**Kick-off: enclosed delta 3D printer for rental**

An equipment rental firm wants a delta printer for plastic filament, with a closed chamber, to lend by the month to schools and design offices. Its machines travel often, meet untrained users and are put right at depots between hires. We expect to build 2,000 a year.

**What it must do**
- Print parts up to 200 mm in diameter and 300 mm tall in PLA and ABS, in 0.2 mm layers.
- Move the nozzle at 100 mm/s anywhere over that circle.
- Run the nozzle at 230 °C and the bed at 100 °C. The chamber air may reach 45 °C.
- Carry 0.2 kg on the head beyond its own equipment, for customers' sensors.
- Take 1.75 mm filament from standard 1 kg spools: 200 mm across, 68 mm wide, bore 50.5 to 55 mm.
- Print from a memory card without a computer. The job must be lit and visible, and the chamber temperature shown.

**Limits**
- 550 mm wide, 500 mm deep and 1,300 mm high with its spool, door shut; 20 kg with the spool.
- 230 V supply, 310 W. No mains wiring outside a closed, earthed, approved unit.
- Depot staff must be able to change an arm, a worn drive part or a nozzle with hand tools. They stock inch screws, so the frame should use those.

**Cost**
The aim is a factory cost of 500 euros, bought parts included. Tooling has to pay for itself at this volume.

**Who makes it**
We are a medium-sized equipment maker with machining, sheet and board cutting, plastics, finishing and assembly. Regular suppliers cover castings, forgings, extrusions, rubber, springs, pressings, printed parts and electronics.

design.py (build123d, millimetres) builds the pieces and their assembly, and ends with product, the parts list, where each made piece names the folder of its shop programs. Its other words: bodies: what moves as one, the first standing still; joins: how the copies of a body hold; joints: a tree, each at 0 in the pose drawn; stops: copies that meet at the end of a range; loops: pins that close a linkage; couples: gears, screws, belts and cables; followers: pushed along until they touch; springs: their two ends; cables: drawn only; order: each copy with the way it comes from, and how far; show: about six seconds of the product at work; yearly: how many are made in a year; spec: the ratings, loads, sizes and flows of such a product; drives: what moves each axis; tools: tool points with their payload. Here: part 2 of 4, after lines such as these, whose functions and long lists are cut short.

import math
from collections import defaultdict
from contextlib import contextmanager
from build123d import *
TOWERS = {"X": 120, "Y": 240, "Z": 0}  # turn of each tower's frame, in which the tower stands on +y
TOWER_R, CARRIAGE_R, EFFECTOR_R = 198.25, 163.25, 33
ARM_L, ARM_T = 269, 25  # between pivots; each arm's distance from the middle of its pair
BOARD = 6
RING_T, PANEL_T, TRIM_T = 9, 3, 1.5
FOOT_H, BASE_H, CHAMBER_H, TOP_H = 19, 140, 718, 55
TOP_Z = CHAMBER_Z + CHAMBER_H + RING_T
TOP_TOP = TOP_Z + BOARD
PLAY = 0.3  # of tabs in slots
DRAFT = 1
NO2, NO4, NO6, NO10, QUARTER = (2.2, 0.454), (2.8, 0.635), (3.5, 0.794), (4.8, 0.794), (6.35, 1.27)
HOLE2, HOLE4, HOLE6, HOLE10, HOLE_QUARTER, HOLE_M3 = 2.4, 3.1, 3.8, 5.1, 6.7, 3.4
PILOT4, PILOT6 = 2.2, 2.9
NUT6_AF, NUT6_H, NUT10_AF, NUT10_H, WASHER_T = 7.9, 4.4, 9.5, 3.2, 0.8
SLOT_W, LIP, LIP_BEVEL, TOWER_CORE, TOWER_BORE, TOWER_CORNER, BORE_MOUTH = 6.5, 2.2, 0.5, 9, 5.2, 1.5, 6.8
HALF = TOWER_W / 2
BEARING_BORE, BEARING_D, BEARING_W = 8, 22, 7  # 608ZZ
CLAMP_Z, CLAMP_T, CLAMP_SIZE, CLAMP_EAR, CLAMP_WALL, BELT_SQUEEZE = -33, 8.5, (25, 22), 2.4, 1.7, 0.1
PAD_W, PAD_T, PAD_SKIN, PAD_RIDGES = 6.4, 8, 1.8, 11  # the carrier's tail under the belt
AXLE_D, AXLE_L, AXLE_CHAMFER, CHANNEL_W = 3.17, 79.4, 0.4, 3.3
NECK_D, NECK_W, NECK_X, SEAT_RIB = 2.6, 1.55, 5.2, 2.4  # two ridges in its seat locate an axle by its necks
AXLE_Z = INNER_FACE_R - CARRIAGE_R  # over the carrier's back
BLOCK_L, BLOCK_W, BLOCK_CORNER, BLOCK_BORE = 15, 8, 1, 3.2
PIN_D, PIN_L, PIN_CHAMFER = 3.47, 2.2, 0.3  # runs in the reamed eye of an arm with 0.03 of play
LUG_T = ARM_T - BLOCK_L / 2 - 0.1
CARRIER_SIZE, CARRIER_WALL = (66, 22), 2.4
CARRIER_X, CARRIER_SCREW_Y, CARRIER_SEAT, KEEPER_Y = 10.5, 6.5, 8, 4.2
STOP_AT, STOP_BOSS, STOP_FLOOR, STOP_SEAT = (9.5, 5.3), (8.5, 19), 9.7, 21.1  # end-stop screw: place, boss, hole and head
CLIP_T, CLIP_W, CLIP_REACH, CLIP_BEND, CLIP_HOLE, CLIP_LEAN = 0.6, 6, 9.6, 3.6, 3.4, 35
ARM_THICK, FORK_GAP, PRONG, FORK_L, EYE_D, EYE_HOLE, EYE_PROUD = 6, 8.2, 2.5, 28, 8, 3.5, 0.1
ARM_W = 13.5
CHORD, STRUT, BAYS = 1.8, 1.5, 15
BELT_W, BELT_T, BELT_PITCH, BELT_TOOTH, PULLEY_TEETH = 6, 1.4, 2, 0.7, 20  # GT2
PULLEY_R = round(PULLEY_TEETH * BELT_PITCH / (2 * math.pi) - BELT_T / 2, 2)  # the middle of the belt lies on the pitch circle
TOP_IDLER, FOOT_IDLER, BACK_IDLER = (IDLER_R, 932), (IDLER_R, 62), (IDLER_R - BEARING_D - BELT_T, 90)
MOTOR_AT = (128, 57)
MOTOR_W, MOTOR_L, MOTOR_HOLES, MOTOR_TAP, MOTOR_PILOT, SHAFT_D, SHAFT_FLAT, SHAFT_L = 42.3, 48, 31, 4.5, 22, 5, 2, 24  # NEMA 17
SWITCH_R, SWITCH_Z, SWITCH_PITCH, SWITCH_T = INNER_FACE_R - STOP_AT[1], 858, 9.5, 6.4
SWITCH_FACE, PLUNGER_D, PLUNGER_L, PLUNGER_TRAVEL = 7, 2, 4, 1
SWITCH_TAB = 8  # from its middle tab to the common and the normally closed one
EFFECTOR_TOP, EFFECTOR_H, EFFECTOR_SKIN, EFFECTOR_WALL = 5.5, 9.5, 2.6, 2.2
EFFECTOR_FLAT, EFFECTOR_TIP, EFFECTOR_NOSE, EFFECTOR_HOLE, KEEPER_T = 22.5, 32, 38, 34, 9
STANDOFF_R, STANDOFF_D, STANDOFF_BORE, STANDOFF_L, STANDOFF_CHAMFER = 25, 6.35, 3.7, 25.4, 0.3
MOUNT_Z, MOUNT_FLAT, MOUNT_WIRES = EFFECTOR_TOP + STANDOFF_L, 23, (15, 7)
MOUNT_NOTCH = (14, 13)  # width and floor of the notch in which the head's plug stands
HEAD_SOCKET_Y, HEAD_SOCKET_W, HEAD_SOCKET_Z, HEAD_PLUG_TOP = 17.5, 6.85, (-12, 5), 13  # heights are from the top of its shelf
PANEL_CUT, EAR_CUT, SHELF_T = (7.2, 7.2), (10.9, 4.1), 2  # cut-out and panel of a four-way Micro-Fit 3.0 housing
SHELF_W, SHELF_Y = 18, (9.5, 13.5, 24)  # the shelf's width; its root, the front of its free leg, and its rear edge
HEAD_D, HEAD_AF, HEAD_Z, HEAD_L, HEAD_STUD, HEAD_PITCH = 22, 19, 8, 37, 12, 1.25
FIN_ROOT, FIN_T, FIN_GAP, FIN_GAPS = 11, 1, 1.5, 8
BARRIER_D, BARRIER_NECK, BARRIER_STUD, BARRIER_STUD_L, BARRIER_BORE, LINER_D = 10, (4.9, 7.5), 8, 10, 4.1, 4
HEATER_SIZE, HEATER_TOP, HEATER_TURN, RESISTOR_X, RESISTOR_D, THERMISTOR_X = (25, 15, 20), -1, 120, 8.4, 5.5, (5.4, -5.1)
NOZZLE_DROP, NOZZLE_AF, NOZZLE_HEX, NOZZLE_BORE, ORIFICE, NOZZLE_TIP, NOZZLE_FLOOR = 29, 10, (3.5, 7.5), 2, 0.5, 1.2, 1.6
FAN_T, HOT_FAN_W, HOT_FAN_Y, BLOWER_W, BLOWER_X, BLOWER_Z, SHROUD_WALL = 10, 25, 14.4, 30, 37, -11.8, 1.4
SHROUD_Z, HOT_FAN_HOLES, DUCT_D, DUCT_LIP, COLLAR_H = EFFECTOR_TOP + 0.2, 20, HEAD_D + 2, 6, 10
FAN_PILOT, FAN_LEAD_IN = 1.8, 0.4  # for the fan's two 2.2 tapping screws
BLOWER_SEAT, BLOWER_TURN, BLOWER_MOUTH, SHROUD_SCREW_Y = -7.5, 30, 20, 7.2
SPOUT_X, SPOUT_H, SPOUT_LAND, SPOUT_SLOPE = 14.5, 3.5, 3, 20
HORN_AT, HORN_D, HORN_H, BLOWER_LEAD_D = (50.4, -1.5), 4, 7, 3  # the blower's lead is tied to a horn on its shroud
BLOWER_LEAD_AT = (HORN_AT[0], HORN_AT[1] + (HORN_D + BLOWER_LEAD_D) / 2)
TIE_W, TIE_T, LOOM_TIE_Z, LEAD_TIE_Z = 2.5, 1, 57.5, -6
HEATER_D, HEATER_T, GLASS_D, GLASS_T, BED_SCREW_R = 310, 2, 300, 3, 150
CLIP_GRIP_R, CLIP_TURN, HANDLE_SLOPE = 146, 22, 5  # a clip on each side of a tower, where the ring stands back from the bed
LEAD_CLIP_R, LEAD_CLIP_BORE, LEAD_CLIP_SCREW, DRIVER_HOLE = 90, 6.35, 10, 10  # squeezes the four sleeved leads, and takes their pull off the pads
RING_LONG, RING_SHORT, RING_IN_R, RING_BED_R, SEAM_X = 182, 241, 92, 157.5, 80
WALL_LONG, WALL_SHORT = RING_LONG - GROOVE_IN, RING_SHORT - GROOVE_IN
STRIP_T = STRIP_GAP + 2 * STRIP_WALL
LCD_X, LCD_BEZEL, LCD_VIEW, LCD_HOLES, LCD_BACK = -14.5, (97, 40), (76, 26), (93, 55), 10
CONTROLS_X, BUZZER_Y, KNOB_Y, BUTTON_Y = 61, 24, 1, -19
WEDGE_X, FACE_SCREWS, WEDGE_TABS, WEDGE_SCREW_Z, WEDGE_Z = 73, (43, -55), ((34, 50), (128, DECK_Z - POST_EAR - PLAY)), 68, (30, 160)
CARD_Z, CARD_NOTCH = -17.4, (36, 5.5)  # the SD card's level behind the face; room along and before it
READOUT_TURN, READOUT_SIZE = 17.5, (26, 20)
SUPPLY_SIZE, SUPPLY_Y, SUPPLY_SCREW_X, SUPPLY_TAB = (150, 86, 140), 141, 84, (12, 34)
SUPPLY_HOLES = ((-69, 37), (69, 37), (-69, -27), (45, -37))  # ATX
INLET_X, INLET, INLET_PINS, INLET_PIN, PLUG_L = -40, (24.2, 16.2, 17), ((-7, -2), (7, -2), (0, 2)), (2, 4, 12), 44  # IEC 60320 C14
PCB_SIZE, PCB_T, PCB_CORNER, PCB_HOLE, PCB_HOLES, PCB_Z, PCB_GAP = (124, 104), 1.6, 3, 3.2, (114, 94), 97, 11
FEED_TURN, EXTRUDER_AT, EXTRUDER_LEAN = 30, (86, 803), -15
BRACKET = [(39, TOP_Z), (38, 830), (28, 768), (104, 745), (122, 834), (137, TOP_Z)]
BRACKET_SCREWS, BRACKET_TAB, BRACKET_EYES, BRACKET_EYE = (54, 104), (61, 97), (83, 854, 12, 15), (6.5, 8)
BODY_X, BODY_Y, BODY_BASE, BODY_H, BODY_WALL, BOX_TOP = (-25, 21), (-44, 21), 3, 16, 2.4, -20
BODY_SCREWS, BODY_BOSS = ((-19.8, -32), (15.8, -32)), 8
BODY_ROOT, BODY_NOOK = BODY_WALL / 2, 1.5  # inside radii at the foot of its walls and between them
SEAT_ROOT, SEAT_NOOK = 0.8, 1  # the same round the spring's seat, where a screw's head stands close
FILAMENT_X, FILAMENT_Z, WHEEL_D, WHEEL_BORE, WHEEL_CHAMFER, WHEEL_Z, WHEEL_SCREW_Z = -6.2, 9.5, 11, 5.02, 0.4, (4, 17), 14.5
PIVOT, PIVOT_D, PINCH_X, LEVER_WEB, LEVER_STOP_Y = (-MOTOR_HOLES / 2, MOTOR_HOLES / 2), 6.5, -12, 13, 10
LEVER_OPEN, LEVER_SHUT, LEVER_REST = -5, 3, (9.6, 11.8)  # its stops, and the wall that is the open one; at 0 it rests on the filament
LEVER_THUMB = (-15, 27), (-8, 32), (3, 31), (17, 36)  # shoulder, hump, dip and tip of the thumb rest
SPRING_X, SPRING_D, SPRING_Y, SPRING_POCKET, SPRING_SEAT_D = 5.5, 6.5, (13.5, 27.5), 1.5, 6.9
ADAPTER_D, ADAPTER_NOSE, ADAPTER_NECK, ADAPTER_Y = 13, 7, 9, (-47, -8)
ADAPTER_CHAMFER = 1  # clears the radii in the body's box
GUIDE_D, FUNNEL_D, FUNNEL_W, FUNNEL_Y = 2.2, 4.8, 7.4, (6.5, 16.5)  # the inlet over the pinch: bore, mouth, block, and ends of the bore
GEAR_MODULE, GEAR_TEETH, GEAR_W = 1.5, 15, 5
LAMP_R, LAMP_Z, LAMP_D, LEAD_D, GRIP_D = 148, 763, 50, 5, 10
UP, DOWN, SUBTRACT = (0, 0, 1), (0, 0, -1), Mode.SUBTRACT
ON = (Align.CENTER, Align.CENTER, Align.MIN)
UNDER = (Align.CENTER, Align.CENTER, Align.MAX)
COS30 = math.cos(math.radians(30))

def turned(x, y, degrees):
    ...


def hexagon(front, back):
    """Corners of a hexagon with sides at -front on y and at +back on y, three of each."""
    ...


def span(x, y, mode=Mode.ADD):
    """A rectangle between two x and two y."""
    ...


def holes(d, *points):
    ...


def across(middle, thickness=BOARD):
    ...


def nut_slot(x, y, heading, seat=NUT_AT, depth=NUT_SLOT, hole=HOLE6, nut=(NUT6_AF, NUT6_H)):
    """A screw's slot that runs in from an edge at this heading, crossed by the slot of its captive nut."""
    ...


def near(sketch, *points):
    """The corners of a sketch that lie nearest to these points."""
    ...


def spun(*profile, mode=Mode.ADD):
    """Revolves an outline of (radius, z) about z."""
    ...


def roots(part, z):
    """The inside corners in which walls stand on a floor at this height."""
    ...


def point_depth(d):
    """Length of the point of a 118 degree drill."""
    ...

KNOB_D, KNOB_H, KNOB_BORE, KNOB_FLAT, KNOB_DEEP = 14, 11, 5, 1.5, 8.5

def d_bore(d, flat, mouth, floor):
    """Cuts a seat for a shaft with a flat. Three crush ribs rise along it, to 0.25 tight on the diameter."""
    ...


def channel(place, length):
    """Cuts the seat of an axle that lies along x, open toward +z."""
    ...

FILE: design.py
KEEPER_Z, KEEPER_GAP = AXLE_Z + AXLE_D / 2, 0.3  # the keeper screws' washers bear on the axle


def make_joint_carrier():
    """Its back lies on the inner plate; x runs along the axle and y up. The ridges on its tail take five teeth of each end of the belt."""
    tail = (CLAMP_Z - CLAMP_SIZE[1] / 2, PAD_SKIN - CARRIER_SIZE[1] / 2)
    with BuildPart() as carrier:
        with BuildSketch():
            RectangleRounded(*CARRIER_SIZE, 6)
            span(across(STOP_AT[0], 8), (0, STOP_BOSS[1]))
        extrude(amount=CARRIER_WALL)
        for inset, mode in ((0, Mode.ADD), (PAD_SKIN, SUBTRACT)):
            with BuildSketch():
                span(across(0, PAD_W - 2 * inset), (tail[0] + inset, tail[1] - inset))
            extrude(amount=PAD_T - inset, taper=DRAFT, mode=mode)
        with BuildSketch(Plane.YZ), Locations((CLAMP_Z, PAD_T)), GridLocations(BELT_PITCH, 1, PAD_RIDGES, 1):
            Trapezoid(0.9, BELT_TOOTH, 75, align=(Align.CENTER, Align.MIN))
        extrude(amount=BELT_W / 2, both=True)
        with BuildSketch(Plane.XY.offset(CARRIER_WALL)):  # four ribs carry the axle; the belt passes between the inner two
            for s in (-1, 1):
                span((s * (LUG_T - CARRIER_WALL), s * LUG_T), across(0, 11))
                span(across(s * NECK_X, SEAT_RIB), across(0, 11))
                span((s * NECK_X, s * LUG_T), (s * 2.6, s * 5.5))
        extrude(amount=KEEPER_Z - CARRIER_WALL - KEEPER_GAP, taper=DRAFT / 2)
        for s in (-1, 1):
            with Locations((s * CARRIER_X, s * KEEPER_Y, CARRIER_WALL)):
                Cone(3.3, 3.1, KEEPER_Z - CARRIER_WALL - KEEPER_GAP, align=ON)
            with Locations((s * CARRIER_X, -s * CARRIER_SCREW_Y, CARRIER_WALL)):
                Cone(3.7, 3.6, CARRIER_SEAT - CARRIER_WALL, align=ON)
        with BuildSketch(Plane.XZ.offset(-STOP_BOSS[0])):  # boss of the end-stop screw
            Polygon((STOP_AT[0] - 3.6, CARRIER_WALL), (STOP_AT[0] + 3.6, CARRIER_WALL), (STOP_AT[0] + 3.5, STOP_AT[1]), (STOP_AT[0] - 3.5, STOP_AT[1]), align=None)
            with Locations(STOP_AT):
                Circle(3.5)
        extrude(amount=STOP_BOSS[0] - STOP_BOSS[1])
        split(bisect_by=Plane((0, STOP_BOSS[1], 0), z_dir=(0, *turned(1, 0, DRAFT))), keep=Keep.BOTTOM)
        channel(Pos(0, 0, AXLE_Z), 2 * LUG_T + 2)
        for s in (-1, 1):
            with Locations((s * CARRIER_X, s * KEEPER_Y, KEEPER_Z)):
                Cone(PILOT4 / 2 - 0.05, PILOT4 / 2 + 0.05, 9, align=UNDER, mode=SUBTRACT)
            with Locations((s * CARRIER_X, -s * CARRIER_SCREW_Y)):
                Cylinder(HOLE6 / 2, CARRIER_SEAT, align=ON, mode=SUBTRACT)
        with Locations(Pos(STOP_AT[0], STOP_BOSS[1], STOP_AT[1]) * Rot(90, 0, 0)):
            Cylinder(PILOT6 / 2, STOP_BOSS[1] - STOP_FLOOR, align=ON, mode=SUBTRACT)
    return carrier.part


def make_axle():
    with BuildPart() as axle:
        Cylinder(AXLE_D / 2, AXLE_L)
        chamfer(axle.edges().filter_by(GeomType.CIRCLE), AXLE_CHAMFER)
        for s in (-1, 1):
            low, high = across(s * NECK_X, NECK_W)
            spun((NECK_D / 2, low), (AXLE_D, low), (AXLE_D, high), (NECK_D / 2, high), mode=SUBTRACT)
    return axle.part


def make_joint_block():
    """Turns on an axle along x. The eyes of the arm's fork spring over the two parallel pins on z, and bear along their length."""
    with BuildPart() as block:
        with BuildSketch():
            RectangleRounded(BLOCK_L, BLOCK_W, BLOCK_CORNER)
        extrude(amount=BLOCK_W / 2)
        with Locations((0, 0, BLOCK_W / 2)):
            Cylinder(PIN_D / 2, PIN_L, align=ON)
        chamfer(block.edges().sort_by(Axis.Z)[-1], PIN_CHAMFER)
        mirror(about=Plane.XY)
        Cylinder(BLOCK_BORE / 2, BLOCK_L, rotation=(0, 90, 0), mode=SUBTRACT)
    return block.part


CLIP_IN, CLIP_TOE = ARM_T + BLOCK_L / 2, 3.6


def make_axle_clip():
    """A spring bow whose two eyes sit on the axle's ends and press the blocks inward; the axle lies along x."""
    with BuildPart() as clip:
        with BuildSketch(Plane.XZ):
            for grow, mode in ((CLIP_T, Mode.ADD), (0, SUBTRACT)):
                RectangleRounded(2 * (CLIP_IN + grow), 2 * (CLIP_REACH + grow), CLIP_BEND + grow, mode=mode)
            span(across(0, AXLE_L), (-2 * CLIP_REACH, -CLIP_TOE), SUBTRACT)
        extrude(amount=CLIP_W / 2, both=True)
        Cylinder(CLIP_HOLE / 2, AXLE_L, rotation=(0, 90, 0), mode=SUBTRACT)
    return clip.part


def make_arm(reamed=True):
    """A lattice girder along x with a fork at each end. The eyes, along y, are reamed in a jig, so that all six arms are of one length."""
    outer, inner = ARM_W / 2, ARM_W / 2 - CHORD
    truss = ARM_L / 2 - FORK_L - 3
    pitch = 2 * truss / (BAYS + 1)
    shave = STRUT / 2 * math.hypot(pitch, 2 * inner) / (2 * inner)  # half a strut, measured along the arm
    with BuildPart() as arm:
        with BuildSketch() as web:
            Rectangle(ARM_L, 2 * outer)
            with GridLocations(ARM_L, 1, 2, 1):
                SlotOverall(2 * FORK_L, FORK_GAP + 2 * EYE_PROUD, mode=SUBTRACT)
            for bay in range(BAYS):
                x, s = (bay + 1) * pitch - truss, (-1) ** bay
                Polygon((x - s * (pitch - shave), -s * inner), (x + s * (pitch - shave), -s * inner), (x, s * inner * (1 - 2 * shave / pitch)), align=None, mode=SUBTRACT)
            fillet([v for v in web.vertices() if abs(v.X) < truss], 0.6)
            holes(5.6, *[(s * (truss - 2.5), inner - 2.8) for s in (-1, 1)])
        extrude(amount=ARM_THICK / 2, taper=DRAFT)
        mirror(about=Plane.XY)
        with Locations(*[Pos(x, s * (FORK_GAP + PRONG) / 2) * Rot(90, 0, 0) for x in across(0, ARM_L) for s in (-1, 1)]):
            Cylinder(EYE_D / 2, PRONG)
            if reamed:
                Cylinder(EYE_HOLE / 2, PRONG + 1, mode=SUBTRACT)
    return arm.part


# ---------------------------------------------------------------- effector and hot end

def effector_outline(inset):
    Polygon(*hexagon(EFFECTOR_TIP - inset, EFFECTOR_FLAT - inset), align=None)
    with PolarLocations(0, 3):
        span(across(0, 2 * (LUG_T - inset)), (0, EFFECTOR_NOSE - inset))


def make_effector():
    """Built from its top face, with z pointing down into the open side."""
    keeper = EFFECTOR_TOP + AXLE_D / 2 - KEEPER_GAP
    with BuildPart() as effector:
        with BuildSketch() as outline:
            effector_outline(0)
            fillet(outline.vertices(), 1)
        extrude(amount=EFFECTOR_H, taper=DRAFT / 2)
        with BuildSketch(Plane.XY.offset(EFFECTOR_H)) as pocket:
            effector_outline(EFFECTOR_WALL)
            fillet(pocket.vertices(), 1)
        extrude(amount=EFFECTOR_SKIN - EFFECTOR_H, taper=DRAFT, mode=SUBTRACT)
        with BuildSketch(Plane.XY.offset(EFFECTOR_SKIN)), PolarLocations(0, 3):
            for s in (-1, 1):
                span(across(s * NECK_X, SEAT_RIB), (EFFECTOR_R - 6, EFFECTOR_NOSE - 1))
        extrude(amount=keeper - EFFECTOR_SKIN, taper=DRAFT / 2)
        Cone(EFFECTOR_HOLE / 2 + EFFECTOR_WALL, EFFECTOR_HOLE / 2 + EFFECTOR_WALL - 0.15, EFFECTOR_H, align=ON)
        Cone(EFFECTOR_HOLE / 2, EFFECTOR_HOLE / 2 + 0.15, EFFECTOR_H, align=ON, mode=SUBTRACT)
        keepers = [turned(s * KEEPER_T, EFFECTOR_R - KEEPER_Y, a) for a in TOWERS.values() for s in (-1, 1)]
        with Locations(*keepers):
            Cone(3.2, 3.05, keeper, align=ON)
        for turn in TOWERS.values():
            channel(Rot(0, 0, turn) * Pos(0, EFFECTOR_R, EFFECTOR_TOP), 2 * LUG_T + 2)
        with Locations(*keepers):
            Cylinder(PILOT4 / 2, keeper, align=ON, mode=SUBTRACT)
        with PolarLocations(STANDOFF_R, 3, -90):
            Cylinder(HOLE6 / 2, EFFECTOR_SKIN, align=ON, mode=SUBTRACT)
            with Locations((0, -SHROUD_SCREW_Y, EFFECTOR_SKIN), (0, SHROUD_SCREW_Y, EFFECTOR_SKIN)):  # any corner takes the blower's shroud
                Cone(3, 2.85, EFFECTOR_H - EFFECTOR_SKIN, align=ON)
                Cone(PILOT4 / 2 - 0.05, PILOT4 / 2 + 0.05, EFFECTOR_H - EFFECTOR_SKIN, align=ON, mode=SUBTRACT)
    return effector.part


def make_hot_end_spacer():
    with BuildPart() as spacer:
        Cylinder(STANDOFF_D / 2, STANDOFF_L, align=ON)
        chamfer(spacer.edges().filter_by(GeomType.CIRCLE), STANDOFF_CHAMFER)
        Cylinder(STANDOFF_BORE / 2, STANDOFF_L, align=ON, mode=SUBTRACT)
    return spacer.part


MOUNT_WIRE_TURNS = (0, 240)


def make_hot_end_plate():
    with BuildPart() as plate:
        with BuildSketch() as outline:
            Polygon(*hexagon(EFFECTOR_TIP, MOUNT_FLAT), align=None)
            fillet(outline.vertices(), 6)
            holes(HEAD_STUD + PLAY, (0, 0))
            holes(MOUNT_WIRES[1], *[turned(MOUNT_WIRES[0], 0, a) for a in MOUNT_WIRE_TURNS])
            with Locations((0, MOUNT_NOTCH[1])):
                RectangleRounded(MOUNT_NOTCH[0], MOUNT_FLAT, 2, align=(Align.CENTER, Align.MIN), mode=SUBTRACT)
            with PolarLocations(STANDOFF_R, 3, -90):
                Circle(HOLE6 / 2, mode=SUBTRACT)
        extrude(amount=BOARD)
    return plate.part


RELIEF, TAP_M6, TAP_M8 = 2, 5, 6.8  # width of a thread's relief; tap drills
STUD_NECK, HEAD_NECK, TAP_CLEAR = 6.4, 10.2, 2.5  # diameters in the reliefs; drilled depth under a tap
HEAD_SHOULDER, HEAD_TAPS = MOUNT_Z - HEAD_Z, (BARRIER_STUD_L + 1.5, 7)
FIN_PITCH = FIN_T + FIN_GAP
FIN_FLOORS = [FIN_T + n * FIN_PITCH for n in range(FIN_GAPS)]
FLANGE_Z = FIN_GAPS * FIN_PITCH


def make_hot_end_head():
    """The finned heat sink: it takes the barrier below (M8) and the tube fitting above (M6). Its stud is nutted to the plate, while a spanner holds the flats of its flange."""
    stud, neck, drilled = HEAD_STUD / 2, HEAD_NECK / 2, HEAD_TAPS[0] + TAP_CLEAR
    with BuildPart() as head:
        spun((BARRIER_STUD / 2, 0), (HEAD_D / 2, 0), (HEAD_D / 2, HEAD_SHOULDER), (neck, HEAD_SHOULDER), (neck, HEAD_SHOULDER + RELIEF),
             (stud, HEAD_SHOULDER + RELIEF), (stud, HEAD_L - 1), (stud - 1, HEAD_L), (3, HEAD_L), (3, HEAD_L - HEAD_TAPS[1]), (TAP_M6 / 2, HEAD_L - HEAD_TAPS[1]),
             (TAP_M6 / 2, drilled + point_depth(TAP_M8 - TAP_M6)), (TAP_M8 / 2, drilled), (TAP_M8 / 2, HEAD_TAPS[0]), (BARRIER_STUD / 2, HEAD_TAPS[0]))
        for z in FIN_FLOORS:
            spun((FIN_ROOT / 2, z), (HEAD_D, z), (HEAD_D, z + FIN_GAP), (FIN_ROOT / 2, z + FIN_GAP), mode=SUBTRACT)
        with BuildSketch(Plane.XY.offset(FLANGE_Z)):
            for s in (-1, 1):
                span((s * HEAD_AF / 2, s * HEAD_D), across(0, HEAD_D))
        extrude(amount=HEAD_SHOULDER - FLANGE_Z, mode=SUBTRACT)
    return head.part


BARRIER_L = HEAD_Z - HEATER_TOP


def make_thermal_barrier():
    """A stainless heat break, whose thin neck passes 2 W to the head; z = 0 is the block's top. PEEK in the original"""
    stud, relief, bore, collar, (neck_d, neck_l) = BARRIER_STUD / 2, STUD_NECK / 2, BARRIER_BORE / 2, BARRIER_D / 2, BARRIER_NECK
    end = [(stud, BARRIER_STUD_L - 0.8), (relief, BARRIER_STUD_L), (bore, BARRIER_STUD_L)]
    with BuildPart() as barrier:
        spun(*[(r, -z) for r, z in reversed(end)], (stud, 0), (neck_d / 2, 0), (neck_d / 2, neck_l), (collar, neck_l),
             *[(r, BARRIER_L + z) for r, z in [(collar, 0), (relief, 0), (relief, RELIEF), (stud, RELIEF), *end]])
    return barrier.part


THERMISTOR_D, THERMISTOR_DEEP = 2.1, 6


def make_heater_block():
    with BuildPart() as block:
        with BuildSketch():
            RectangleRounded(*HEATER_SIZE[:2], 5.5)
            holes(BARRIER_STUD, (0, 0))
            holes(RESISTOR_D, (-RESISTOR_X, 0), (RESISTOR_X, 0))
        extrude(amount=-HEATER_SIZE[2])
        with Locations(THERMISTOR_X):
            Cylinder(THERMISTOR_D / 2, THERMISTOR_DEEP, align=UNDER, mode=SUBTRACT)
    return block.part


NOZZLE_L = NOZZLE_DROP + HEATER_TOP - BARRIER_STUD_L


def make_nozzle():
    """z runs up from the tip; its stud butts on the barrier inside the block."""
    stud, neck, (low, high) = BARRIER_STUD / 2, STUD_NECK / 2, NOZZLE_HEX
    with BuildPart() as nozzle:
        spun((0, 0), (NOZZLE_TIP / 2, 0), (NOZZLE_TIP / 2 + low, low), (neck, low), (neck, high + RELIEF), (stud, high + RELIEF), (stud, NOZZLE_L - 0.8), (neck, NOZZLE_L), (0, NOZZLE_L))
        with BuildSketch(Plane.XY.offset(low)):
            RegularPolygon(NOZZLE_AF / 2, 6, major_radius=False)
        extrude(amount=high - low)
        spun((0, 0), (ORIFICE / 2, 0), (ORIFICE / 2, NOZZLE_FLOOR - point_depth(NOZZLE_BORE - ORIFICE)), (NOZZLE_BORE / 2, NOZZLE_FLOOR), (NOZZLE_BORE / 2, NOZZLE_L), (0, NOZZLE_L), mode=SUBTRACT)
    return nozzle.part


FAN_SEAT = Pos(0, HOT_FAN_Y, HOT_FAN_W / 2) * Rot(-90, 0, 0)
FAN_SCREWS = [FAN_SEAT * Pos(s * HOT_FAN_HOLES / 2, -s * HOT_FAN_HOLES / 2) for s in (-1, 1)]


def make_fan_shroud():
    """A duct round the head, on two of the spacers: the small fan on its +y face blows through the fins. A shelf on two legs is the panel of the head's socket."""
    x, y, outer = STANDOFF_R * COS30, STANDOFF_R / 2, DUCT_D / 2 + SHROUD_WALL
    (root, leg, rear), toward_rear = SHELF_Y, Rot(0, 0, -TOWERS["X"])
    with BuildPart() as shroud:
        with BuildSketch():
            Circle(outer)
            span(across(0, 2 * outer), (0, HOT_FAN_Y))
            span(across(0, 2 * outer), (-outer, -DUCT_LIP), SUBTRACT)
            with Locations(toward_rear):
                for s, front in ((-1, root), (1, leg)):
                    span((s * SHELF_W / 2, s * (SHELF_W / 2 - SHROUD_WALL)), (front, rear - 2))
        extrude(amount=HOT_FAN_W)
        with BuildSketch(Plane.XY.offset(HOT_FAN_W)), Locations(toward_rear):
            with Locations((0, rear)):
                RectangleRounded(SHELF_W, rear - root, 2, align=(Align.CENTER, Align.MAX))
            with Locations((0, HEAD_SOCKET_Y)):
                Rectangle(*PANEL_CUT, mode=SUBTRACT)
                Rectangle(*EAR_CUT, mode=SUBTRACT)
        extrude(amount=-SHELF_T)
        with BuildSketch(Plane.XY.offset(HOT_FAN_W / 2)):
            span((-x, x), (HOT_FAN_Y - 5, HOT_FAN_Y))
            with Locations((-x, y), (x, y)):
                Circle(STANDOFF_D / 2 + 1.7)
            holes(STANDOFF_D + 0.25, (-x, y), (x, y))
        extrude(amount=COLLAR_H / 2, both=True)
        Cylinder(DUCT_D / 2, HOT_FAN_W, align=ON, mode=SUBTRACT)
        with BuildSketch(Plane.XZ.offset(-HOT_FAN_Y)), Locations((0, HOT_FAN_W / 2)):
            RegularPolygon(HEAD_D / 2, 8, major_radius=False, rotation=22.5)
        extrude(amount=HOT_FAN_Y - 3, mode=SUBTRACT)
        with Locations(*FAN_SCREWS):
            CounterSinkHole(FAN_PILOT / 2, FAN_PILOT / 2 + FAN_LEAD_IN, HOT_FAN_Y, 90)
    return shroud.part


def make_blower_shroud():
    """Two screws hold it under the effector. A tongue holds the blower, and a spout aims its air at the nozzle's tip; x runs outward"""
    throat, back = across(BLOWER_X, BLOWER_W)
    end, wide = back + SHROUD_WALL, BLOWER_W + 2 * SHROUD_WALL + PLAY
    ceiling, bed = BLOWER_Z + PLAY / 2, BLOWER_Z - FAN_T
    roof, floor = ceiling + SHROUD_WALL, bed - SHROUD_WALL
    fall = math.tan(math.radians(SPOUT_SLOPE))
    sill = bed - (throat - SPOUT_X) * fall
    lintel, knee = sill + SPOUT_H, (SPOUT_X + SPOUT_LAND, sill + SPOUT_H + SPOUT_LAND * fall)
    screws = [(STANDOFF_R, y) for y in (-SHROUD_SCREW_Y, SHROUD_SCREW_Y)]
    with BuildPart() as shroud:
        with BuildSketch(Plane.XY.offset(floor)):
            span((throat - SHROUD_WALL, end), across(0, wide))
        extrude(amount=roof - floor)
        with BuildSketch(Plane.XZ):
            Polygon((SPOUT_X, sill - SHROUD_WALL), (throat, floor), (throat, roof), (throat - 3, roof), (knee[0] - SHROUD_WALL, knee[1] + 1), (SPOUT_X, lintel + SHROUD_WALL), align=None)
        extrude(amount=BLOWER_MOUTH / 2 + SHROUD_WALL, both=True)
        with Locations((0, 0, roof)), Locations(*screws):
            Cylinder(4.4, EFFECTOR_TOP - EFFECTOR_H - roof, align=ON)
        with BuildSketch(Plane.XZ):
            Polygon((SPOUT_X, sill), (throat, bed), (throat, ceiling), (throat - 2, ceiling), knee, (SPOUT_X, lintel), align=None)
        extrude(amount=BLOWER_MOUTH / 2, both=True, mode=SUBTRACT)
        with BuildSketch(Plane.XY.offset(bed)):
            span((throat, end), across(0, BLOWER_W + PLAY))
        extrude(amount=ceiling - bed, mode=SUBTRACT)
        with BuildSketch(Plane.XY.offset(floor)):
            for s in (-1, 1):
                span((BLOWER_X - 2, end), across(s * 5.5, 1))
        extrude(amount=SHROUD_WALL, mode=SUBTRACT)
        with BuildSketch(Plane.XZ):
            Polygon((back + 0.2, bed), (end, bed), (back + 0.7, bed + 0.7), (back + 0.2, bed + 0.7), align=None)
        extrude(amount=5, both=True)
        with Locations((BLOWER_X + 2, 0, roof)):
            Cylinder(9, SHROUD_WALL, align=UNDER, mode=SUBTRACT)
        with BuildSketch(Plane.XY.offset(roof)):  # the blower slides in with its lead
            span((BLOWER_LEAD_AT[0] - 1.2, end), across(BLOWER_LEAD_AT[1], 2.4))
        extrude(amount=-SHROUD_WALL, mode=SUBTRACT)
        with Locations((*HORN_AT, roof)):
            Cylinder(HORN_D / 2, HORN_H, align=ON)
            with Locations((0, -0.5, HORN_H)):
                Box(HORN_D + 2, HORN_D + 1, SHROUD_WALL, align=ON)
        with Locations((0, 0, floor)), Locations(*screws):
            Cylinder(2.95, BLOWER_SEAT - floor, align=ON, mode=SUBTRACT)
            Cylinder(HOLE4 / 2, -floor, align=ON, mode=SUBTRACT)
    return shroud.part


# ---------------------------------------------------------------- extruder: the origin is the middle of the motor's face

def make_extruder_bracket():
    with BuildPart() as bracket:
        with BuildSketch() as outline:
            Polygon(*BRACKET, align=None)
            fillet(near(outline, BRACKET[2], BRACKET[3]), 10)
            fillet(near(outline, BRACKET[1], BRACKET[4]), 150)
            span(BRACKET_TAB, (TOP_Z, TOP_TOP))
            for x in BRACKET_SCREWS:
                nut_slot(x, TOP_Z, -90)
            with Locations(Pos(EXTRUDER_AT) * Rot(0, 0, EXTRUDER_LEAN)):
                RectangleRounded(MOTOR_W + 0.7, MOTOR_W + 0.7, 2, mode=SUBTRACT)
                holes(HOLE6, *BODY_SCREWS)
            with Locations(BRACKET_EYES[:2]):
                for s in (-1, 1):
                    with Locations(Rot(0, 0, 90 - 90 * s) * Pos(0, BRACKET_EYES[3] / 2)), GridLocations(BRACKET_EYES[2], 1, 2, 1):
                        Trapezoid(*BRACKET_EYE, 73, mode=SUBTRACT)
        extrude(amount=BOARD)
    return bracket.part


def make_funnel():
    """The filament's way through the inlet; z runs up from the end of the bore."""
    bore, mouth = FUNNEL_Y[1] - FUNNEL_Y[0], BODY_Y[1] - FUNNEL_Y[0]
    with BuildPart() as funnel:
        spun((0, 0), (GUIDE_D / 2, 0), (GUIDE_D / 2 + 0.1, bore), (FUNNEL_D / 2, mouth), (0, mouth))
    return Pos(FILAMENT_X, FUNNEL_Y[0], FILAMENT_Z) * Rot(-90, 0, 0) * funnel.part


def make_extruder_body():
    """A plate on the motor, with the filament's inlet, a box for the tube adapter, the lever's post and two stops, and the spring's seat."""
    (x0, x1), (px, py) = BODY_X, PIVOT
    shut = py + turned(x0 - px, LEVER_STOP_Y - py, LEVER_SHUT)[1]
    opened = py + turned(LEVER_REST[1] - px - 1, SPRING_Y[1] - SPRING_POCKET - py, LEVER_OPEN)[1]
    rim = BODY_WALL - (BODY_H - BODY_BASE) * math.tan(math.radians(DRAFT / 2))
    with BuildPart() as body:
        with BuildSketch() as base:
            span(BODY_X, BODY_Y)
            fillet(base.vertices(), 3.5)
            span((LEVER_REST[0] - SEAT_NOOK, LEVER_REST[1] + SEAT_NOOK), (SPRING_Y[0], opened))
        extrude(amount=BODY_BASE)
        with BuildSketch(Plane.XY.offset(BODY_BASE)) as walls:
            span(BODY_X, (BODY_Y[0], BOX_TOP))
            span((x0, x0 + BODY_WALL), (BOX_TOP, shut))
            fillet(near(walls, (x0, BODY_Y[0]), (x1, BODY_Y[0])), 3.5)
            fillet(near(walls, (x0 + BODY_WALL, BOX_TOP)), BODY_NOOK)
        extrude(amount=BODY_H - BODY_BASE, taper=DRAFT / 2)
        with BuildSketch(Plane.XY.offset(BODY_H)) as pocket:
            span((x0 + rim, x1 - rim), (BODY_Y[0] + rim, BOX_TOP - rim))
            holes(BODY_BOSS, *BODY_SCREWS)
            fillet(pocket.vertices(), BODY_NOOK)
        extrude(amount=BODY_BASE - BODY_H, taper=DRAFT / 2, mode=SUBTRACT)
        fillet(roots(body, BODY_BASE), BODY_ROOT)
        with BuildSketch(Plane.XY.offset(BODY_BASE)) as seat:
            span((SPRING_X - 4.7, LEVER_REST[1]), (SPRING_Y[0] - 2, SPRING_Y[0] + SPRING_POCKET))
            span(LEVER_REST, (SPRING_Y[0], opened))
            fillet(near(seat, (LEVER_REST[0], SPRING_Y[0] + SPRING_POCKET)), SEAT_NOOK)
        extrude(amount=BODY_H - BODY_BASE - 1.5, taper=DRAFT / 2)
        fillet(roots(body, BODY_BASE), SEAT_ROOT)
        Cylinder(MOTOR_PILOT / 2 + 0.15, BODY_H, align=ON, mode=SUBTRACT)  # NEMA 17 face
        with BuildSketch(Plane.XY.offset(BODY_BASE)):
            span(across(FILAMENT_X, FUNNEL_W), (FUNNEL_Y[0], BODY_Y[1]))
        extrude(amount=LEVER_WEB - 0.4 - BODY_BASE, taper=DRAFT / 2)
        with BuildSketch():
            span(across(FILAMENT_X, FUNNEL_W - 4), (FUNNEL_Y[0] + 2, BODY_Y[1] - 2))
        extrude(amount=2 * BODY_BASE, taper=DRAFT, mode=SUBTRACT)
        add(make_funnel(), mode=SUBTRACT)
        with Locations(*BODY_SCREWS):
            Cone(HOLE6 / 2 - 0.05, HOLE6 / 2 + 0.1, BODY_H, align=ON, mode=SUBTRACT)
        with Locations(PIVOT):
            Cone(PIVOT_D / 2 + 0.15, PIVOT_D / 2, BODY_H + 0.2, align=ON)
        with GridLocations(MOTOR_HOLES, MOTOR_HOLES, 2, 2):
            Cone(HOLE_M3 / 2 - 0.05, HOLE_M3 / 2 + 0.11, BODY_H + 1, align=ON, mode=SUBTRACT)
        for y, d in ((BOX_TOP, ADAPTER_NOSE), (BODY_Y[0] + BODY_WALL, ADAPTER_NECK)):
            with BuildSketch(Plane.XZ.offset(-y)), Locations((FILAMENT_X, FILAMENT_Z)):
                Circle(d / 2 + 0.1)
                Polygon((-d / 2 - 0.1, 0), (d / 2 + 0.1, 0), (d / 2 + 0.3, 8), (-d / 2 - 0.3, 8), align=None)
            extrude(amount=BODY_WALL, mode=SUBTRACT)
        with Locations(Pos(SPRING_X, SPRING_Y[0], FILAMENT_Z) * Rot(-90, 0, 0)):
            Cylinder(SPRING_SEAT_D / 2, SPRING_POCKET + 1, align=ON, mode=SUBTRACT)
    return body.part


def make_extruder_cover():
    with BuildPart() as cover:
        with BuildSketch() as outline:
            span(BODY_X, (BODY_Y[0], BOX_TOP))
            fillet(outline.vertices(), 3.5)
            holes(HOLE6, *BODY_SCREWS)
            with Locations((FILAMENT_X, BODY_SCREWS[0][1])):
                RectangleRounded(12, 12, 2, mode=SUBTRACT)
        extrude(amount=PANEL_T)
    return cover.part


PINCH_BEARING = (3, 10, 4)  # 623ZZ


def make_extruder_lever():
    """A bell crank: the spring lifts its handle, and its short arm presses the bearing on the filament."""
    px, py = PIVOT
    seat, face = SPRING_Y[1], FILAMENT_Z + PINCH_BEARING[2] / 2
    under, lug, (shoulder, hump, dip, tip) = seat - SPRING_POCKET, LEVER_REST[1] + 0.5, LEVER_THUMB
    with BuildPart() as lever:
        with BuildSketch(Plane.XY.offset(BODY_H)) as web:
            Polygon((BODY_X[0], LEVER_STOP_Y), (px - 3, LEVER_STOP_Y), (PINCH_X - 4.2, -4), (PINCH_X + 4.2, -4), (PINCH_X + 4.6, 14), (-5, under - 3), (0, under),
                    (lug, under), (lug, seat + 4), (tip[0], tip[1] - 2), tip, dip, hump, shoulder, (px, py + 6.5), (BODY_X[0], py + 3), align=None)
            fillet(near(web, (PINCH_X - 4.2, -4), (PINCH_X + 4.2, -4), (BODY_X[0], py + 3), shoulder, hump, dip, (PINCH_X + 4.6, 14)), 3.5)
        extrude(amount=LEVER_WEB - BODY_H)
        with BuildSketch(Plane.XY.offset(LEVER_WEB)):
            span((SPRING_X - 4.7, lug - 0.2), (under, seat + 2))
        extrude(amount=5 - LEVER_WEB, taper=DRAFT / 2)
        with Locations((px, py, BODY_BASE + 0.2)):
            Cone(5, 5.2, LEVER_WEB - BODY_BASE - 0.2, align=ON)
            Cone(PIVOT_D / 2 + 0.27, PIVOT_D / 2 + 0.12, BODY_H - BODY_BASE - 0.2, align=ON, mode=SUBTRACT)
        with Locations((PINCH_X, 0, face)):
            Cone(2.6, 3.4, LEVER_WEB - face, align=ON)
            Cylinder(1.55, BODY_H - face, align=ON, mode=SUBTRACT)
        with Locations(Pos(SPRING_X, seat, FILAMENT_Z) * Rot(90, 0, 0)):
            Cylinder(SPRING_SEAT_D / 2, SPRING_POCKET + 1, align=ON, mode=SUBTRACT)
    return lever.part


SPRING_WIRE = 1.1


def make_lever_spring():
    with BuildPart() as spring:
        Cylinder(SPRING_D / 2, SPRING_Y[1] - SPRING_Y[0], align=ON)
        Cylinder(SPRING_D / 2 - SPRING_WIRE, SPRING_Y[1] - SPRING_Y[0], align=ON, mode=SUBTRACT)
    return spring.part


def make_drive_wheel():
    """Knurled where the filament runs; a set screw bears on the shaft's flat."""
    with BuildPart() as wheel:
        Cylinder(WHEEL_D / 2, WHEEL_Z[1] - WHEEL_Z[0], align=ON)
        chamfer(wheel.edges().filter_by(GeomType.CIRCLE), WHEEL_CHAMFER)
        Cylinder(WHEEL_BORE / 2, WHEEL_Z[1] - WHEEL_Z[0], align=ON, mode=SUBTRACT)
        with Locations(Pos(0, 0, WHEEL_SCREW_Z - WHEEL_Z[0]) * Rot(0, 90, 0)):
            Cylinder(1.5, WHEEL_D, align=ON, mode=SUBTRACT)
    return wheel.part


ADAPTER_BODY = (BODY_Y[0] + BODY_WALL + 0.1 - ADAPTER_Y[0], BOX_TOP - BODY_WALL - 0.1 - ADAPTER_Y[0])
ADAPTER_L, ADAPTER_TAP, ADAPTER_DRILL, GUIDE_MOUTH, GUIDE_CONE = ADAPTER_Y[1] - ADAPTER_Y[0], 7, 9.5, 5.6, 60


def make_tube_adapter():
    """Guides the filament from the pinch to the tube fitting (M6); z runs up from the fitting's seat."""
    low, high = ADAPTER_BODY
    with BuildPart() as adapter:
        spun((3, 0), (ADAPTER_NECK / 2, 0), (ADAPTER_NECK / 2, low), (ADAPTER_D / 2, low), (ADAPTER_D / 2, high), (ADAPTER_NOSE / 2, high), (ADAPTER_NOSE / 2, ADAPTER_L - 0.3),
             (ADAPTER_NOSE / 2 - 0.3, ADAPTER_L), (GUIDE_MOUTH / 2, ADAPTER_L), (GUIDE_D / 2, ADAPTER_L - (GUIDE_MOUTH - GUIDE_D) / 2 / math.tan(math.radians(GUIDE_CONE / 2))),
             (GUIDE_D / 2, ADAPTER_DRILL + point_depth(TAP_M6 - GUIDE_D)), (TAP_M6 / 2, ADAPTER_DRILL), (TAP_M6 / 2, ADAPTER_TAP), (3, ADAPTER_TAP))
        chamfer(adapter.edges().filter_by(GeomType.CIRCLE).group_by(SortBy.RADIUS)[-1], ADAPTER_CHAMFER)
    return adapter.part


def make_handwheel():
    """A 15-tooth gear used as a knob; built from its face, with z toward the motor."""
    pitch = GEAR_MODULE * GEAR_TEETH / 2
    root, tip = pitch - 1.25 * GEAR_MODULE, pitch + GEAR_MODULE
    with BuildPart() as wheel:
        with BuildSketch():
            Circle(root)
            with PolarLocations(0, GEAR_TEETH):
                with BuildSketch(mode=Mode.PRIVATE) as tooth:
                    with BuildLine():
                        Polyline((root - 0.5, 1.3), (root - 0.5, -1.3))
                        Polyline((tip, 0.5), (tip, -0.5))
                        for s in (-1, 1):
                            ThreePointArc((root - 0.5, s * 1.3), (pitch, s * 1.18), (tip, s * 0.5))
                    make_face()
                add(tooth.sketch)
        extrude(amount=GEAR_W)
        spun((root - 1.8, GEAR_W), (4.5, GEAR_W), (4.6, 2.4), (root - 1.9, 2.4), mode=SUBTRACT)
        Cylinder(4.5, GEAR_W + 3, align=ON)
        d_bore(SHAFT_D, SHAFT_FLAT, GEAR_W + 3, 1.5)
    return wheel.part

# ---------------------------------------------------------------- bought parts

def make_screw(d, length, head, high, kind="pan", washer=0):
    """Its origin is the middle of the face that bears on the work (of the top, for flat heads and set screws); washer: the diameter of a captive one."""
    r, h, lift = d / 2, head / 2, WASHER_T if washer else 0
    tip = [(r, 0.4 - length), (r - 0.4, -length), (0, -length)]
    crown = {"pan": [(0, high + lift), (h - 0.5 * high, high + lift), (h, 0.45 * high + lift), (h, 0), (r, 0)],
             "button": [(0, high), (0.45 * h, high), (0.8 * h, 0.65 * high), (h, 0.2 * high), (h, 0), (r, 0)],
             "cap": [(0, high), (h - 0.3, high), (h, high - 0.3), (h, 0), (r, 0)],
             "thumb": [(0, high), (h - 0.8, high), (h, high - 0.8), (h, 0), (r, 0)],
             "flat": [(0, 0), (h, 0), (r, r - h)], "set": [(0, 0), (r, 0)]}["pan" if kind == "slotted" else kind]
    with BuildPart() as screw:
        spun(*crown, *tip)
        if washer:
            Cylinder(washer / 2, WASHER_T, align=ON)
        if kind != "thumb":
            with BuildSketch(Plane.XY.offset(high + lift)):
                if kind in ("button", "cap", "flat", "set"):
                    RegularPolygon({"button": 0.31, "cap": 0.4, "flat": 0.33, "set": 0.25}[kind] * d, 6, major_radius=False)
                elif kind == "slotted":
                    Rectangle(head, 0.28 * d)
                else:
                    Rectangle(d, 0.22 * d)
                    Rectangle(0.22 * d, d)
            extrude(amount=-0.45 * d, mode=SUBTRACT)
    return screw.part


def make_nut(d, flats, high, collar=0):
    with BuildPart() as nut:
        with BuildSketch():
            RegularPolygon(flats / 2, 6, major_radius=False)
            Circle(0.56 * flats, mode=Mode.INTERSECT)
        extrude(amount=high - collar)
        if collar:
            Cylinder(flats / 2 - 0.2, high, align=ON)
        Cylinder(d / 2, high, align=ON, mode=SUBTRACT)
    return nut.part


def make_tube(bore, d, length):
    with BuildPart() as tube:
        Cylinder(d / 2, length, align=ON)
        Cylinder(bore / 2, length, align=ON, mode=SUBTRACT)
    return tube.part


def make_t_nut(d, barrel, flange):
    with BuildPart() as nut:
        spun((d / 2, -5), (barrel / 2, -5), (barrel / 2, 0), (flange / 2, 0), (flange / 2, WASHER_T), (d / 2, WASHER_T))
    return nut.part


NUT_PLATE_H = 4.5  # with its drawn collar


def make_nut_plate(sprung=False):
    """A sprung ball in its back bears on the slot's floor, and keeps it where it is pushed."""
    with BuildPart() as nut:
        with BuildSketch():
            RectangleRounded(22, 11, 2)
        extrude(amount=3)
        Cylinder(4, NUT_PLATE_H, align=ON)
        Cylinder(QUARTER[0] / 2, NUT_PLATE_H, align=ON, mode=SUBTRACT)
        if sprung:
            with Locations((7.5, 0, HALF - LIP - TOWER_CORE / 2 - 2)):
                Sphere(2)
    return nut.part


def make_motor_case():
    with BuildPart() as case:
        for z0, z1, corner in ((0, -9, 4), (-9, 10 - MOTOR_L, 6), (10 - MOTOR_L, -MOTOR_L, 4)):
            with BuildSketch(Plane.XY.offset(z0)) as section:
                Rectangle(MOTOR_W, MOTOR_W)
                chamfer(section.vertices(), corner)
            extrude(amount=z1 - z0)
        Cylinder(MOTOR_PILOT / 2, 2, align=ON)
        with Locations((0, MOTOR_W / 2, 5 - MOTOR_L)):
            Box(16, 8, 8)  # keyed four-way socket
        with Locations((0, 0, 2)):
            Cylinder(SHAFT_D / 2 + 0.02, MOTOR_L, align=UNDER, mode=SUBTRACT)
        with GridLocations(MOTOR_HOLES, MOTOR_HOLES, 2, 2):
            Cylinder(1.5, MOTOR_TAP, align=UNDER, mode=SUBTRACT)
    return case.part


def make_motor_shaft():
    with BuildPart() as shaft:
        with Locations((0, 0, SHAFT_L)):
            Cylinder(SHAFT_D / 2, SHAFT_L + MOTOR_L - 2, align=UNDER)
        with BuildSketch(Plane.XY.offset(SHAFT_L)):
            span((SHAFT_FLAT, SHAFT_D), across(0, SHAFT_D))
        extrude(amount=4 - SHAFT_L, mode=SUBTRACT)
    return shaft.part


PULLEY_HUB, PULLEY_D, GRUB_Z = -11.5, 16, -7.5


def make_pulley():
    """The belt's middle lies at z = 0, and the hub toward the motor."""
    with BuildPart() as pulley:
        with BuildSketch():
            Circle(PULLEY_R)
            with PolarLocations(PULLEY_R, PULLEY_TEETH):
                Circle(0.55, mode=SUBTRACT)
        extrude(amount=3.5, both=True)
        with Locations((0, 0, PULLEY_HUB)):
            Cylinder(PULLEY_D / 2, -PULLEY_HUB - 3.5, align=ON)
        with Locations((0, 0, 3.5)):
            Cylinder(PULLEY_D / 2, 1.2, align=ON)
        Cylinder(SHAFT_D / 2, 40, mode=SUBTRACT)
        with Locations(*[Pos(0, 0, GRUB_Z) * Rot(0, 0, a) * Rot(0, 90, 0) for a in (0, 90)]):
            Cylinder(1.5, PULLEY_D, align=ON, mode=SUBTRACT)
    return pulley.part


def make_belt():
    """Drawn closed and without its teeth; both its ends lie under the carriage's clamp"""
    idler = (BEARING_D + BELT_T) / 2
    wheels = [(TOP_IDLER, -idler), (FOOT_IDLER, -idler), (MOTOR_AT, -PULLEY_R - BELT_T / 2), (BACK_IDLER, idler)]
    with BuildPart() as belt:
        with BuildSketch():
            for side, mode in ((-BELT_T / 2, Mode.ADD), (BELT_T / 2, SUBTRACT)):
                runs = []
                for (a, ra), (b, rb) in zip(wheels, wheels[1:] + wheels[:1]):
                    d = Vector(b) - Vector(a)
                    heading = math.atan2(d.Y, d.X) - math.asin((rb - ra) / d.length)
                    left = Vector(-math.sin(heading), math.cos(heading))
                    runs.append((Vector(a) - left * (ra + side), Vector(b) - left * (rb + side)))
                with BuildLine():
                    for (p, q), (following, _) in zip(runs, runs[1:] + runs[:1]):
                        Line(p, q)
                        TangentArc(q, following, tangent=q - p)
                make_face(mode=mode)
        extrude(amount=BELT_W / 2, both=True)
    return belt.part


def make_end_switch():
    """The origin lies between its holes; the plunger points to -y."""
    with BuildPart() as switch:
        with BuildSketch():
            span((-10, 10), (-SWITCH_FACE, 3))
            holes(HOLE2, *[(x, 0) for x in across(0, SWITCH_PITCH)])
        extrude(amount=SWITCH_T / 2, both=True)
        with Locations(Pos(0, -SWITCH_FACE) * Rot(-90, 0, 0)):
            Cylinder(PLUNGER_D / 2 + 0.03, PLUNGER_L, align=ON, mode=SUBTRACT)
        with Locations((-SWITCH_TAB, 5), (0, 5), (SWITCH_TAB, 5)):
            Box(0.6, 4, 3)
    return switch.part


def make_fan(width, pitch, hole):
    with BuildPart() as fan:
        with BuildSketch():
            RectangleRounded(width, width, width / 10)
            Circle(width / 2 - 1, mode=SUBTRACT)
            Circle(width / 4)
            with GridLocations(pitch, pitch, 2, 2):
                Circle(hole / 2, mode=SUBTRACT)
        extrude(amount=FAN_T)
        with BuildSketch():
            Rectangle(width - 1, 1.5)
            Rectangle(1.5, width - 1)
        extrude(amount=1.2)
        with Locations((0, 0, 5.5)), PolarLocations(width / 3 - 0.5, 7):
            Box(width / 4 - 0.5, 0.7, 7, rotation=(40, 0, 0))
    return fan.part


def make_blower():
    with BuildPart() as blower:
        with BuildSketch():
            RectangleRounded(BLOWER_W, BLOWER_W, 3)
        extrude(amount=-FAN_T)
        with Locations((1, 0)):
            Cylinder(10, FAN_T - 1, align=UNDER, mode=SUBTRACT)
        with Locations((-BLOWER_W / 2, 0, -FAN_T / 2)):
            Box(BLOWER_W * 0.8, BLOWER_MOUTH, FAN_T - 2, mode=SUBTRACT)
        with Locations((1, 0, -1)):
            Cylinder(7, FAN_T - 1, align=UNDER)
    return blower.part


def make_power_supply():
    """Its mounting face lies at z = 0, with y up."""
    with BuildPart() as supply:
        Box(*SUPPLY_SIZE, align=UNDER)
        with Locations(*SUPPLY_HOLES):
            Cylinder(NO6[0] / 2, 8, align=UNDER, mode=SUBTRACT)
        with Locations((INLET_X, 0)):
            Box(*INLET, align=UNDER, mode=SUBTRACT)  # IEC C14 inlet
        with Locations((INLET_X, 0, -INLET[2])), Locations(*INLET_PINS):
            Box(*INLET_PIN, align=ON)
        with Locations((26, 0)), GridLocations(9, 1, 7, 1):
            Box(5, 54, 2, align=UNDER, mode=SUBTRACT)
        with BuildSketch(Plane.XZ.offset(-SUPPLY_SIZE[1] / 2)), Locations((0, -SUPPLY_SIZE[2] / 2)):
            for r in (58, 46, 34):
                Circle(r)
                Circle(r - 9, mode=SUBTRACT)
        extrude(amount=2, mode=SUBTRACT)
    return supply.part


def make_mains_plug():
    """The cord's IEC C13 connector; z = 0 is the inlet's mouth."""
    with BuildPart() as plug:
        Box(23, 15.5, INLET[2], align=UNDER)
        with Locations((0, 0, -INLET[2])), Locations(*INLET_PINS):
            Box(INLET_PIN[0] - 0.04, *INLET_PIN[1:], align=ON, mode=SUBTRACT)
        with BuildSketch():
            RectangleRounded(31, 22, 4)
        extrude(amount=26)
        Cone(8, 5, PLUG_L, align=ON)
    return plug.part


def make_rocker_switch():
    with BuildPart() as switch:
        Box(21, 15, 2, align=ON)
        Box(19, 12.7, 11, align=UNDER)
        Box(7.8, 4.8, 17.1, align=UNDER)
        with BuildSketch(Plane.XZ):
            Polygon((-8.3, 2), (8.3, 2), (8.3, 5), (0, 3.1), (-8.3, 3.1), align=None)
        extrude(amount=5, both=True)
    return switch.part


ENCODER_Z = -8


def make_display_board():
    """The panel's two boards with encoder, buzzer, button, card socket and ribbon headers; z = 0 is the face's front."""
    with BuildPart() as board:
        with Locations((LCD_X, 0, -LCD_BACK)):
            Box(98, 60, PCB_T, align=UNDER)
            with GridLocations(*LCD_HOLES, 2, 2):
                Cylinder(2.5, 6, align=UNDER)
        with Locations((0.5, 0, -LCD_BACK - 6)):
            Box(135, 62, PCB_T, align=ON)
        with Locations((0, 0, -LCD_BACK - 5)):
            for y, d, top in ((BUZZER_Y, 12, -1), (KNOB_Y, 12, ENCODER_Z), (BUTTON_Y, 9, 0.5)):
                with Locations((CONTROLS_X, y)):
                    Cylinder(d / 2, LCD_BACK + 5 + top, align=ON)
        with Locations((0, 0, -LCD_BACK - 6)):
            with Locations((-13, 0), (13, 0)):
                Box(20, 9, 9, align=UNDER)
        with Locations((-WEDGE_X - BOARD / 2, 0)):  # a card stands 7 out of its socket
            with Locations((0, 0, -LCD_BACK - 6)):
                Box(28, 30, PCB_T, align=(Align.MIN, Align.CENTER, Align.MIN))
            with Locations((0, 0, CARD_Z)):
                Box(25, 28, 2.8, align=(Align.MIN, Align.CENTER, Align.CENTER))
                Box(24, 24.2, 2.2, align=(Align.MIN, Align.CENTER, Align.CENTER), mode=SUBTRACT)
        with Locations((LCD_X, 0, -LCD_BACK)), GridLocations(*LCD_HOLES, 2, 2):
            Cylinder(NO4[0] / 2, 6, align=UNDER, mode=SUBTRACT)
        with Locations((CONTROLS_X, KNOB_Y, ENCODER_Z)):
            Cylinder(KNOB_BORE / 2 + 0.02, 5, align=UNDER, mode=SUBTRACT)
    return board.part


def make_framed(outer, inner, depth):
    """A bezel round a window, standing on z = 0."""
    with BuildPart() as bezel:
        with BuildSketch():
            Rectangle(*outer)
            Rectangle(*inner, mode=SUBTRACT)
        extrude(amount=depth)
    return bezel.part


def make_slab(size, depth):
    with BuildPart() as slab:
        Box(*size, depth, align=ON)
    return slab.part


def make_encoder_shaft():
    with BuildPart() as shaft:
        with Locations((0, 0, ENCODER_Z - 5)):
            Cylinder(KNOB_BORE / 2, KNOB_DEEP + 6 - ENCODER_Z, align=ON)
        with BuildSketch():
            span((KNOB_FLAT, KNOB_BORE), across(0, KNOB_BORE))
        extrude(amount=KNOB_H, mode=SUBTRACT)
    return shaft.part


READOUT_VIEW = (16, 12)


def make_readout():
    with BuildPart() as meter:
        Box(READOUT_SIZE[0] + 2, READOUT_SIZE[1] + 2, 1, align=ON)
        Box(*READOUT_SIZE, 14, align=UNDER)
        with Locations((-3, 0)):
            Box(*READOUT_VIEW, 1, align=ON, mode=SUBTRACT)
    return meter.part


def make_terminal_block():
    with BuildPart() as block:
        Box(44, 18, 12, align=ON)
        with Locations((0, 0, 4)):
            Cylinder(5.5, 8, align=ON, mode=SUBTRACT)
        Cylinder(HOLE6 / 2, 4, align=ON, mode=SUBTRACT)
    return block.part


LAMP_CAP = 50


def make_lamp():
    """A spot with a fluted reflector; z runs up from its lens."""
    with BuildPart() as lamp:
        with BuildSketch(Plane.XZ):
            with BuildLine():
                Polyline((11, 20), (11, 40), (12.5, 40), (12.5, LAMP_CAP), (0, LAMP_CAP), (0, 0), (LAMP_D / 2, 0), (LAMP_D / 2, 2), (LAMP_D / 2 - 1.5, 2))
                RadiusArc((LAMP_D / 2 - 1.5, 2), (11, 20), -45)
            make_face()
        revolve(axis=Axis.Z)
        with BuildPart(mode=Mode.PRIVATE) as flute:
            with BuildSketch(Plane.XZ):
                with BuildLine():
                    Polyline((11.4, 20), (10, 20), (LAMP_D / 2 - 3, 2), (LAMP_D / 2 - 1, 2))
                    RadiusArc((LAMP_D / 2 - 1, 2), (11.4, 20), -45)
                make_face()
            extrude(amount=0.6, both=True)
        with PolarLocations(0, 24):
            add(flute.part)
        with Locations((-2.65, 0, LAMP_CAP), (2.65, 0, LAMP_CAP)):
            Cylinder(0.75, 6, align=ON)
    return lamp.part


def make_lamp_holder():
    """With its lead, up to the grip in the top plate."""
    top = TOP_TOP + 8 - LAMP_Z - LAMP_CAP
    with BuildPart() as holder:
        spun((0, 0), (13, 0), (12, 13), (7, 14), (6.5, 23), (LEAD_D / 2, 24), (LEAD_D / 2, top), (0, top))
        with Locations((-2.65, 0), (2.65, 0)):
            Cylinder(0.75, 7, align=ON, mode=SUBTRACT)
    return holder.part


def make_cord_grip(cord, hole):
    bore, r = cord / 2, hole / 2
    with BuildPart() as grip:
        spun((bore, -BOARD - 2), (r - 0.5, -BOARD - 2), (r + 0.4, -BOARD), (r, -BOARD), (r, 0), (r + 2, 0), (r + 1, 4), (bore, 4))
    return grip.part


LEAD_CLIP_T = 1.5
LEAD_CLIP_DROP = LEAD_CLIP_BORE / 2 + LEAD_CLIP_T


def make_lead_clip():
    """A P-clip that hangs under z = 0; the leads run along x."""
    with BuildPart() as clip:
        with BuildSketch(Plane.YZ):
            span((-LEAD_CLIP_SCREW - 5, 0), (-2 * LEAD_CLIP_T, 0))
            with Locations((0, -LEAD_CLIP_DROP)):
                Circle(LEAD_CLIP_DROP)
                Circle(LEAD_CLIP_BORE / 2, mode=SUBTRACT)
        extrude(amount=4.75, both=True)
        with Locations((0, -LEAD_CLIP_SCREW)):
            Cylinder(2.1, 2 * LEAD_CLIP_T, align=UNDER, mode=SUBTRACT)
    return clip.part


def make_head_socket():
    """Its two sprung ears snap under the shelf, whose top is z = 0; the nub on its back is for the plug's latch."""
    r, edge, (low, top) = HEAD_SOCKET_W / 2, EAR_CUT[0] / 2, HEAD_SOCKET_Z
    ear = [(r, low), (r + 0.8, low), (edge + 0.5, -SHELF_T), (edge - 0.05, -SHELF_T), (edge - 0.05, -0.4), (edge - 0.85, -0.4), (edge - 0.85, -SHELF_T - 1), (r, low + 3)]
    with BuildPart() as socket:
        with BuildSketch(Plane.XZ):
            Polygon(*ear, align=None)
            span((r, edge + 1), (0, 1.2))
            mirror(about=Plane.YZ)
        extrude(amount=EAR_CUT[1] / 2 - 0.15, both=True)
        with Locations((0, 0, low)):
            Box(2 * r, 2 * r, top - low, align=ON)
        with BuildSketch(Plane.YZ):
            Polygon((r, top - 1.5), (r + 0.6, top - 1.5), (r, top), align=None)
        extrude(amount=1.5, both=True)
        with Locations((0, 0, top)):
            Box(2 * r - 2, 2 * r - 2, 7, align=UNDER, mode=SUBTRACT)
    return socket.part


def make_head_plug():
    r, seat = HEAD_SOCKET_W / 2, HEAD_SOCKET_Z[1]
    with BuildPart() as plug:
        with Locations((0, 0, seat)):
            Box(2 * r, 2 * r, HEAD_PLUG_TOP - seat, align=ON)
            Box(2 * r - 2.04, 2 * r - 2.04, 6.8, align=UNDER)
        with BuildSketch(Plane.YZ), Locations((r, seat)):
            Polygon((0, 5), (0, 3.5), (0.7, 3.5), (0.7, -1.5), (0.05, -1.5), (0.7, -3), (1.5, -3), (1.5, 7.5), (0.7, 7.5), (0.7, 5), align=None)
        extrude(amount=1.5, both=True)
    return plug.part


def make_cable_tie(d, lead):
    """Drawn tight round a post on the origin and the lead that lies on its +x side; its tail is cut off."""
    with BuildPart() as tie:
        with BuildSketch(), Locations((lead / 2, 0)):
            SlotCenterToCenter(lead, d + 2 * TIE_T)
            SlotCenterToCenter(lead, d, mode=SUBTRACT)
        extrude(amount=TIE_W / 2, both=True)
        with Locations((lead / 2, d / 2)):
            Box(4, 3.5, TIE_W + 1.5, align=(Align.CENTER, Align.MIN, Align.CENTER))
    return tie.part


FITTING_D, FITTING_L = 9.6, 18


def make_tube_fitting():
    with BuildPart() as fitting:
        with BuildSketch():
            RegularPolygon(5, 6, major_radius=False)
        extrude(amount=6)
        spun((0, -5), (3, -5), (3, 0), (FITTING_D / 2, 0), (FITTING_D / 2, FITTING_L - 4), (3, FITTING_L - 4), (3, FITTING_L - 1.5), (4.5, FITTING_L - 1.5), (4.5, FITTING_L), (0, FITTING_L))
        Cylinder(LINER_D / 2 + 0.05, FITTING_L, align=ON, mode=SUBTRACT)
        Cylinder(GUIDE_D / 2, 5, align=UNDER, mode=SUBTRACT)
    return fitting.part


def make_rod(d, length):
    with BuildPart() as rod:
        Cylinder(d / 2, length, align=ON)
    return rod.part


def make_leaded(d, length, lead):
    """A resistor or a thermistor, hanging from z = 0 with its leads upward."""
    with BuildPart() as part:
        Cylinder(d / 2, length, align=UNDER)
        with Locations((-d / 4, 0), (d / 4, 0)):
            Cylinder(0.3, lead, align=ON)
    return part.part


BED_STACK = HEATER_T + GLASS_T


def make_binder_clip():
    """Its lips grip heater and glass at x = 0, and its back lies outward."""
    depth, rise = HEATER_D / 2 + 1.5 - CLIP_GRIP_R, 1.2
    with BuildPart() as clip:
        with BuildSketch(Plane.XZ):
            for grow, mode in ((0.3, Mode.ADD), (0, SUBTRACT)):
                Polygon((0, -grow), (depth + grow, -rise - grow), (depth + grow, BED_STACK + rise + grow), (0, BED_STACK + grow), align=None, mode=mode)
            for z in (-0.8, BED_STACK + 0.8):
                with Locations((0, z)):
                    Circle(0.9)
        extrude(amount=9.5, both=True)
    return clip.part


def make_clip_handle():
    with BuildPart() as handle:
        with BuildLine() as path:
            FilletPolyline((0, -6), (13, -2.5), (25, -5.5), (25, 5.5), (13, 2.5), (0, 6), radius=3)
        with BuildSketch(Plane(path.line @ 0, z_dir=path.line % 0)):
            Circle(0.6)
        sweep()
    return handle.part


HINGE_H, KNUCKLES = CHAMBER_H - 2, 9
JAMB_Y = RING_LONG + PANEL_T / 2 - WALL_LONG - STRIP_T / 2  # from the hinge's pin to the corner strip
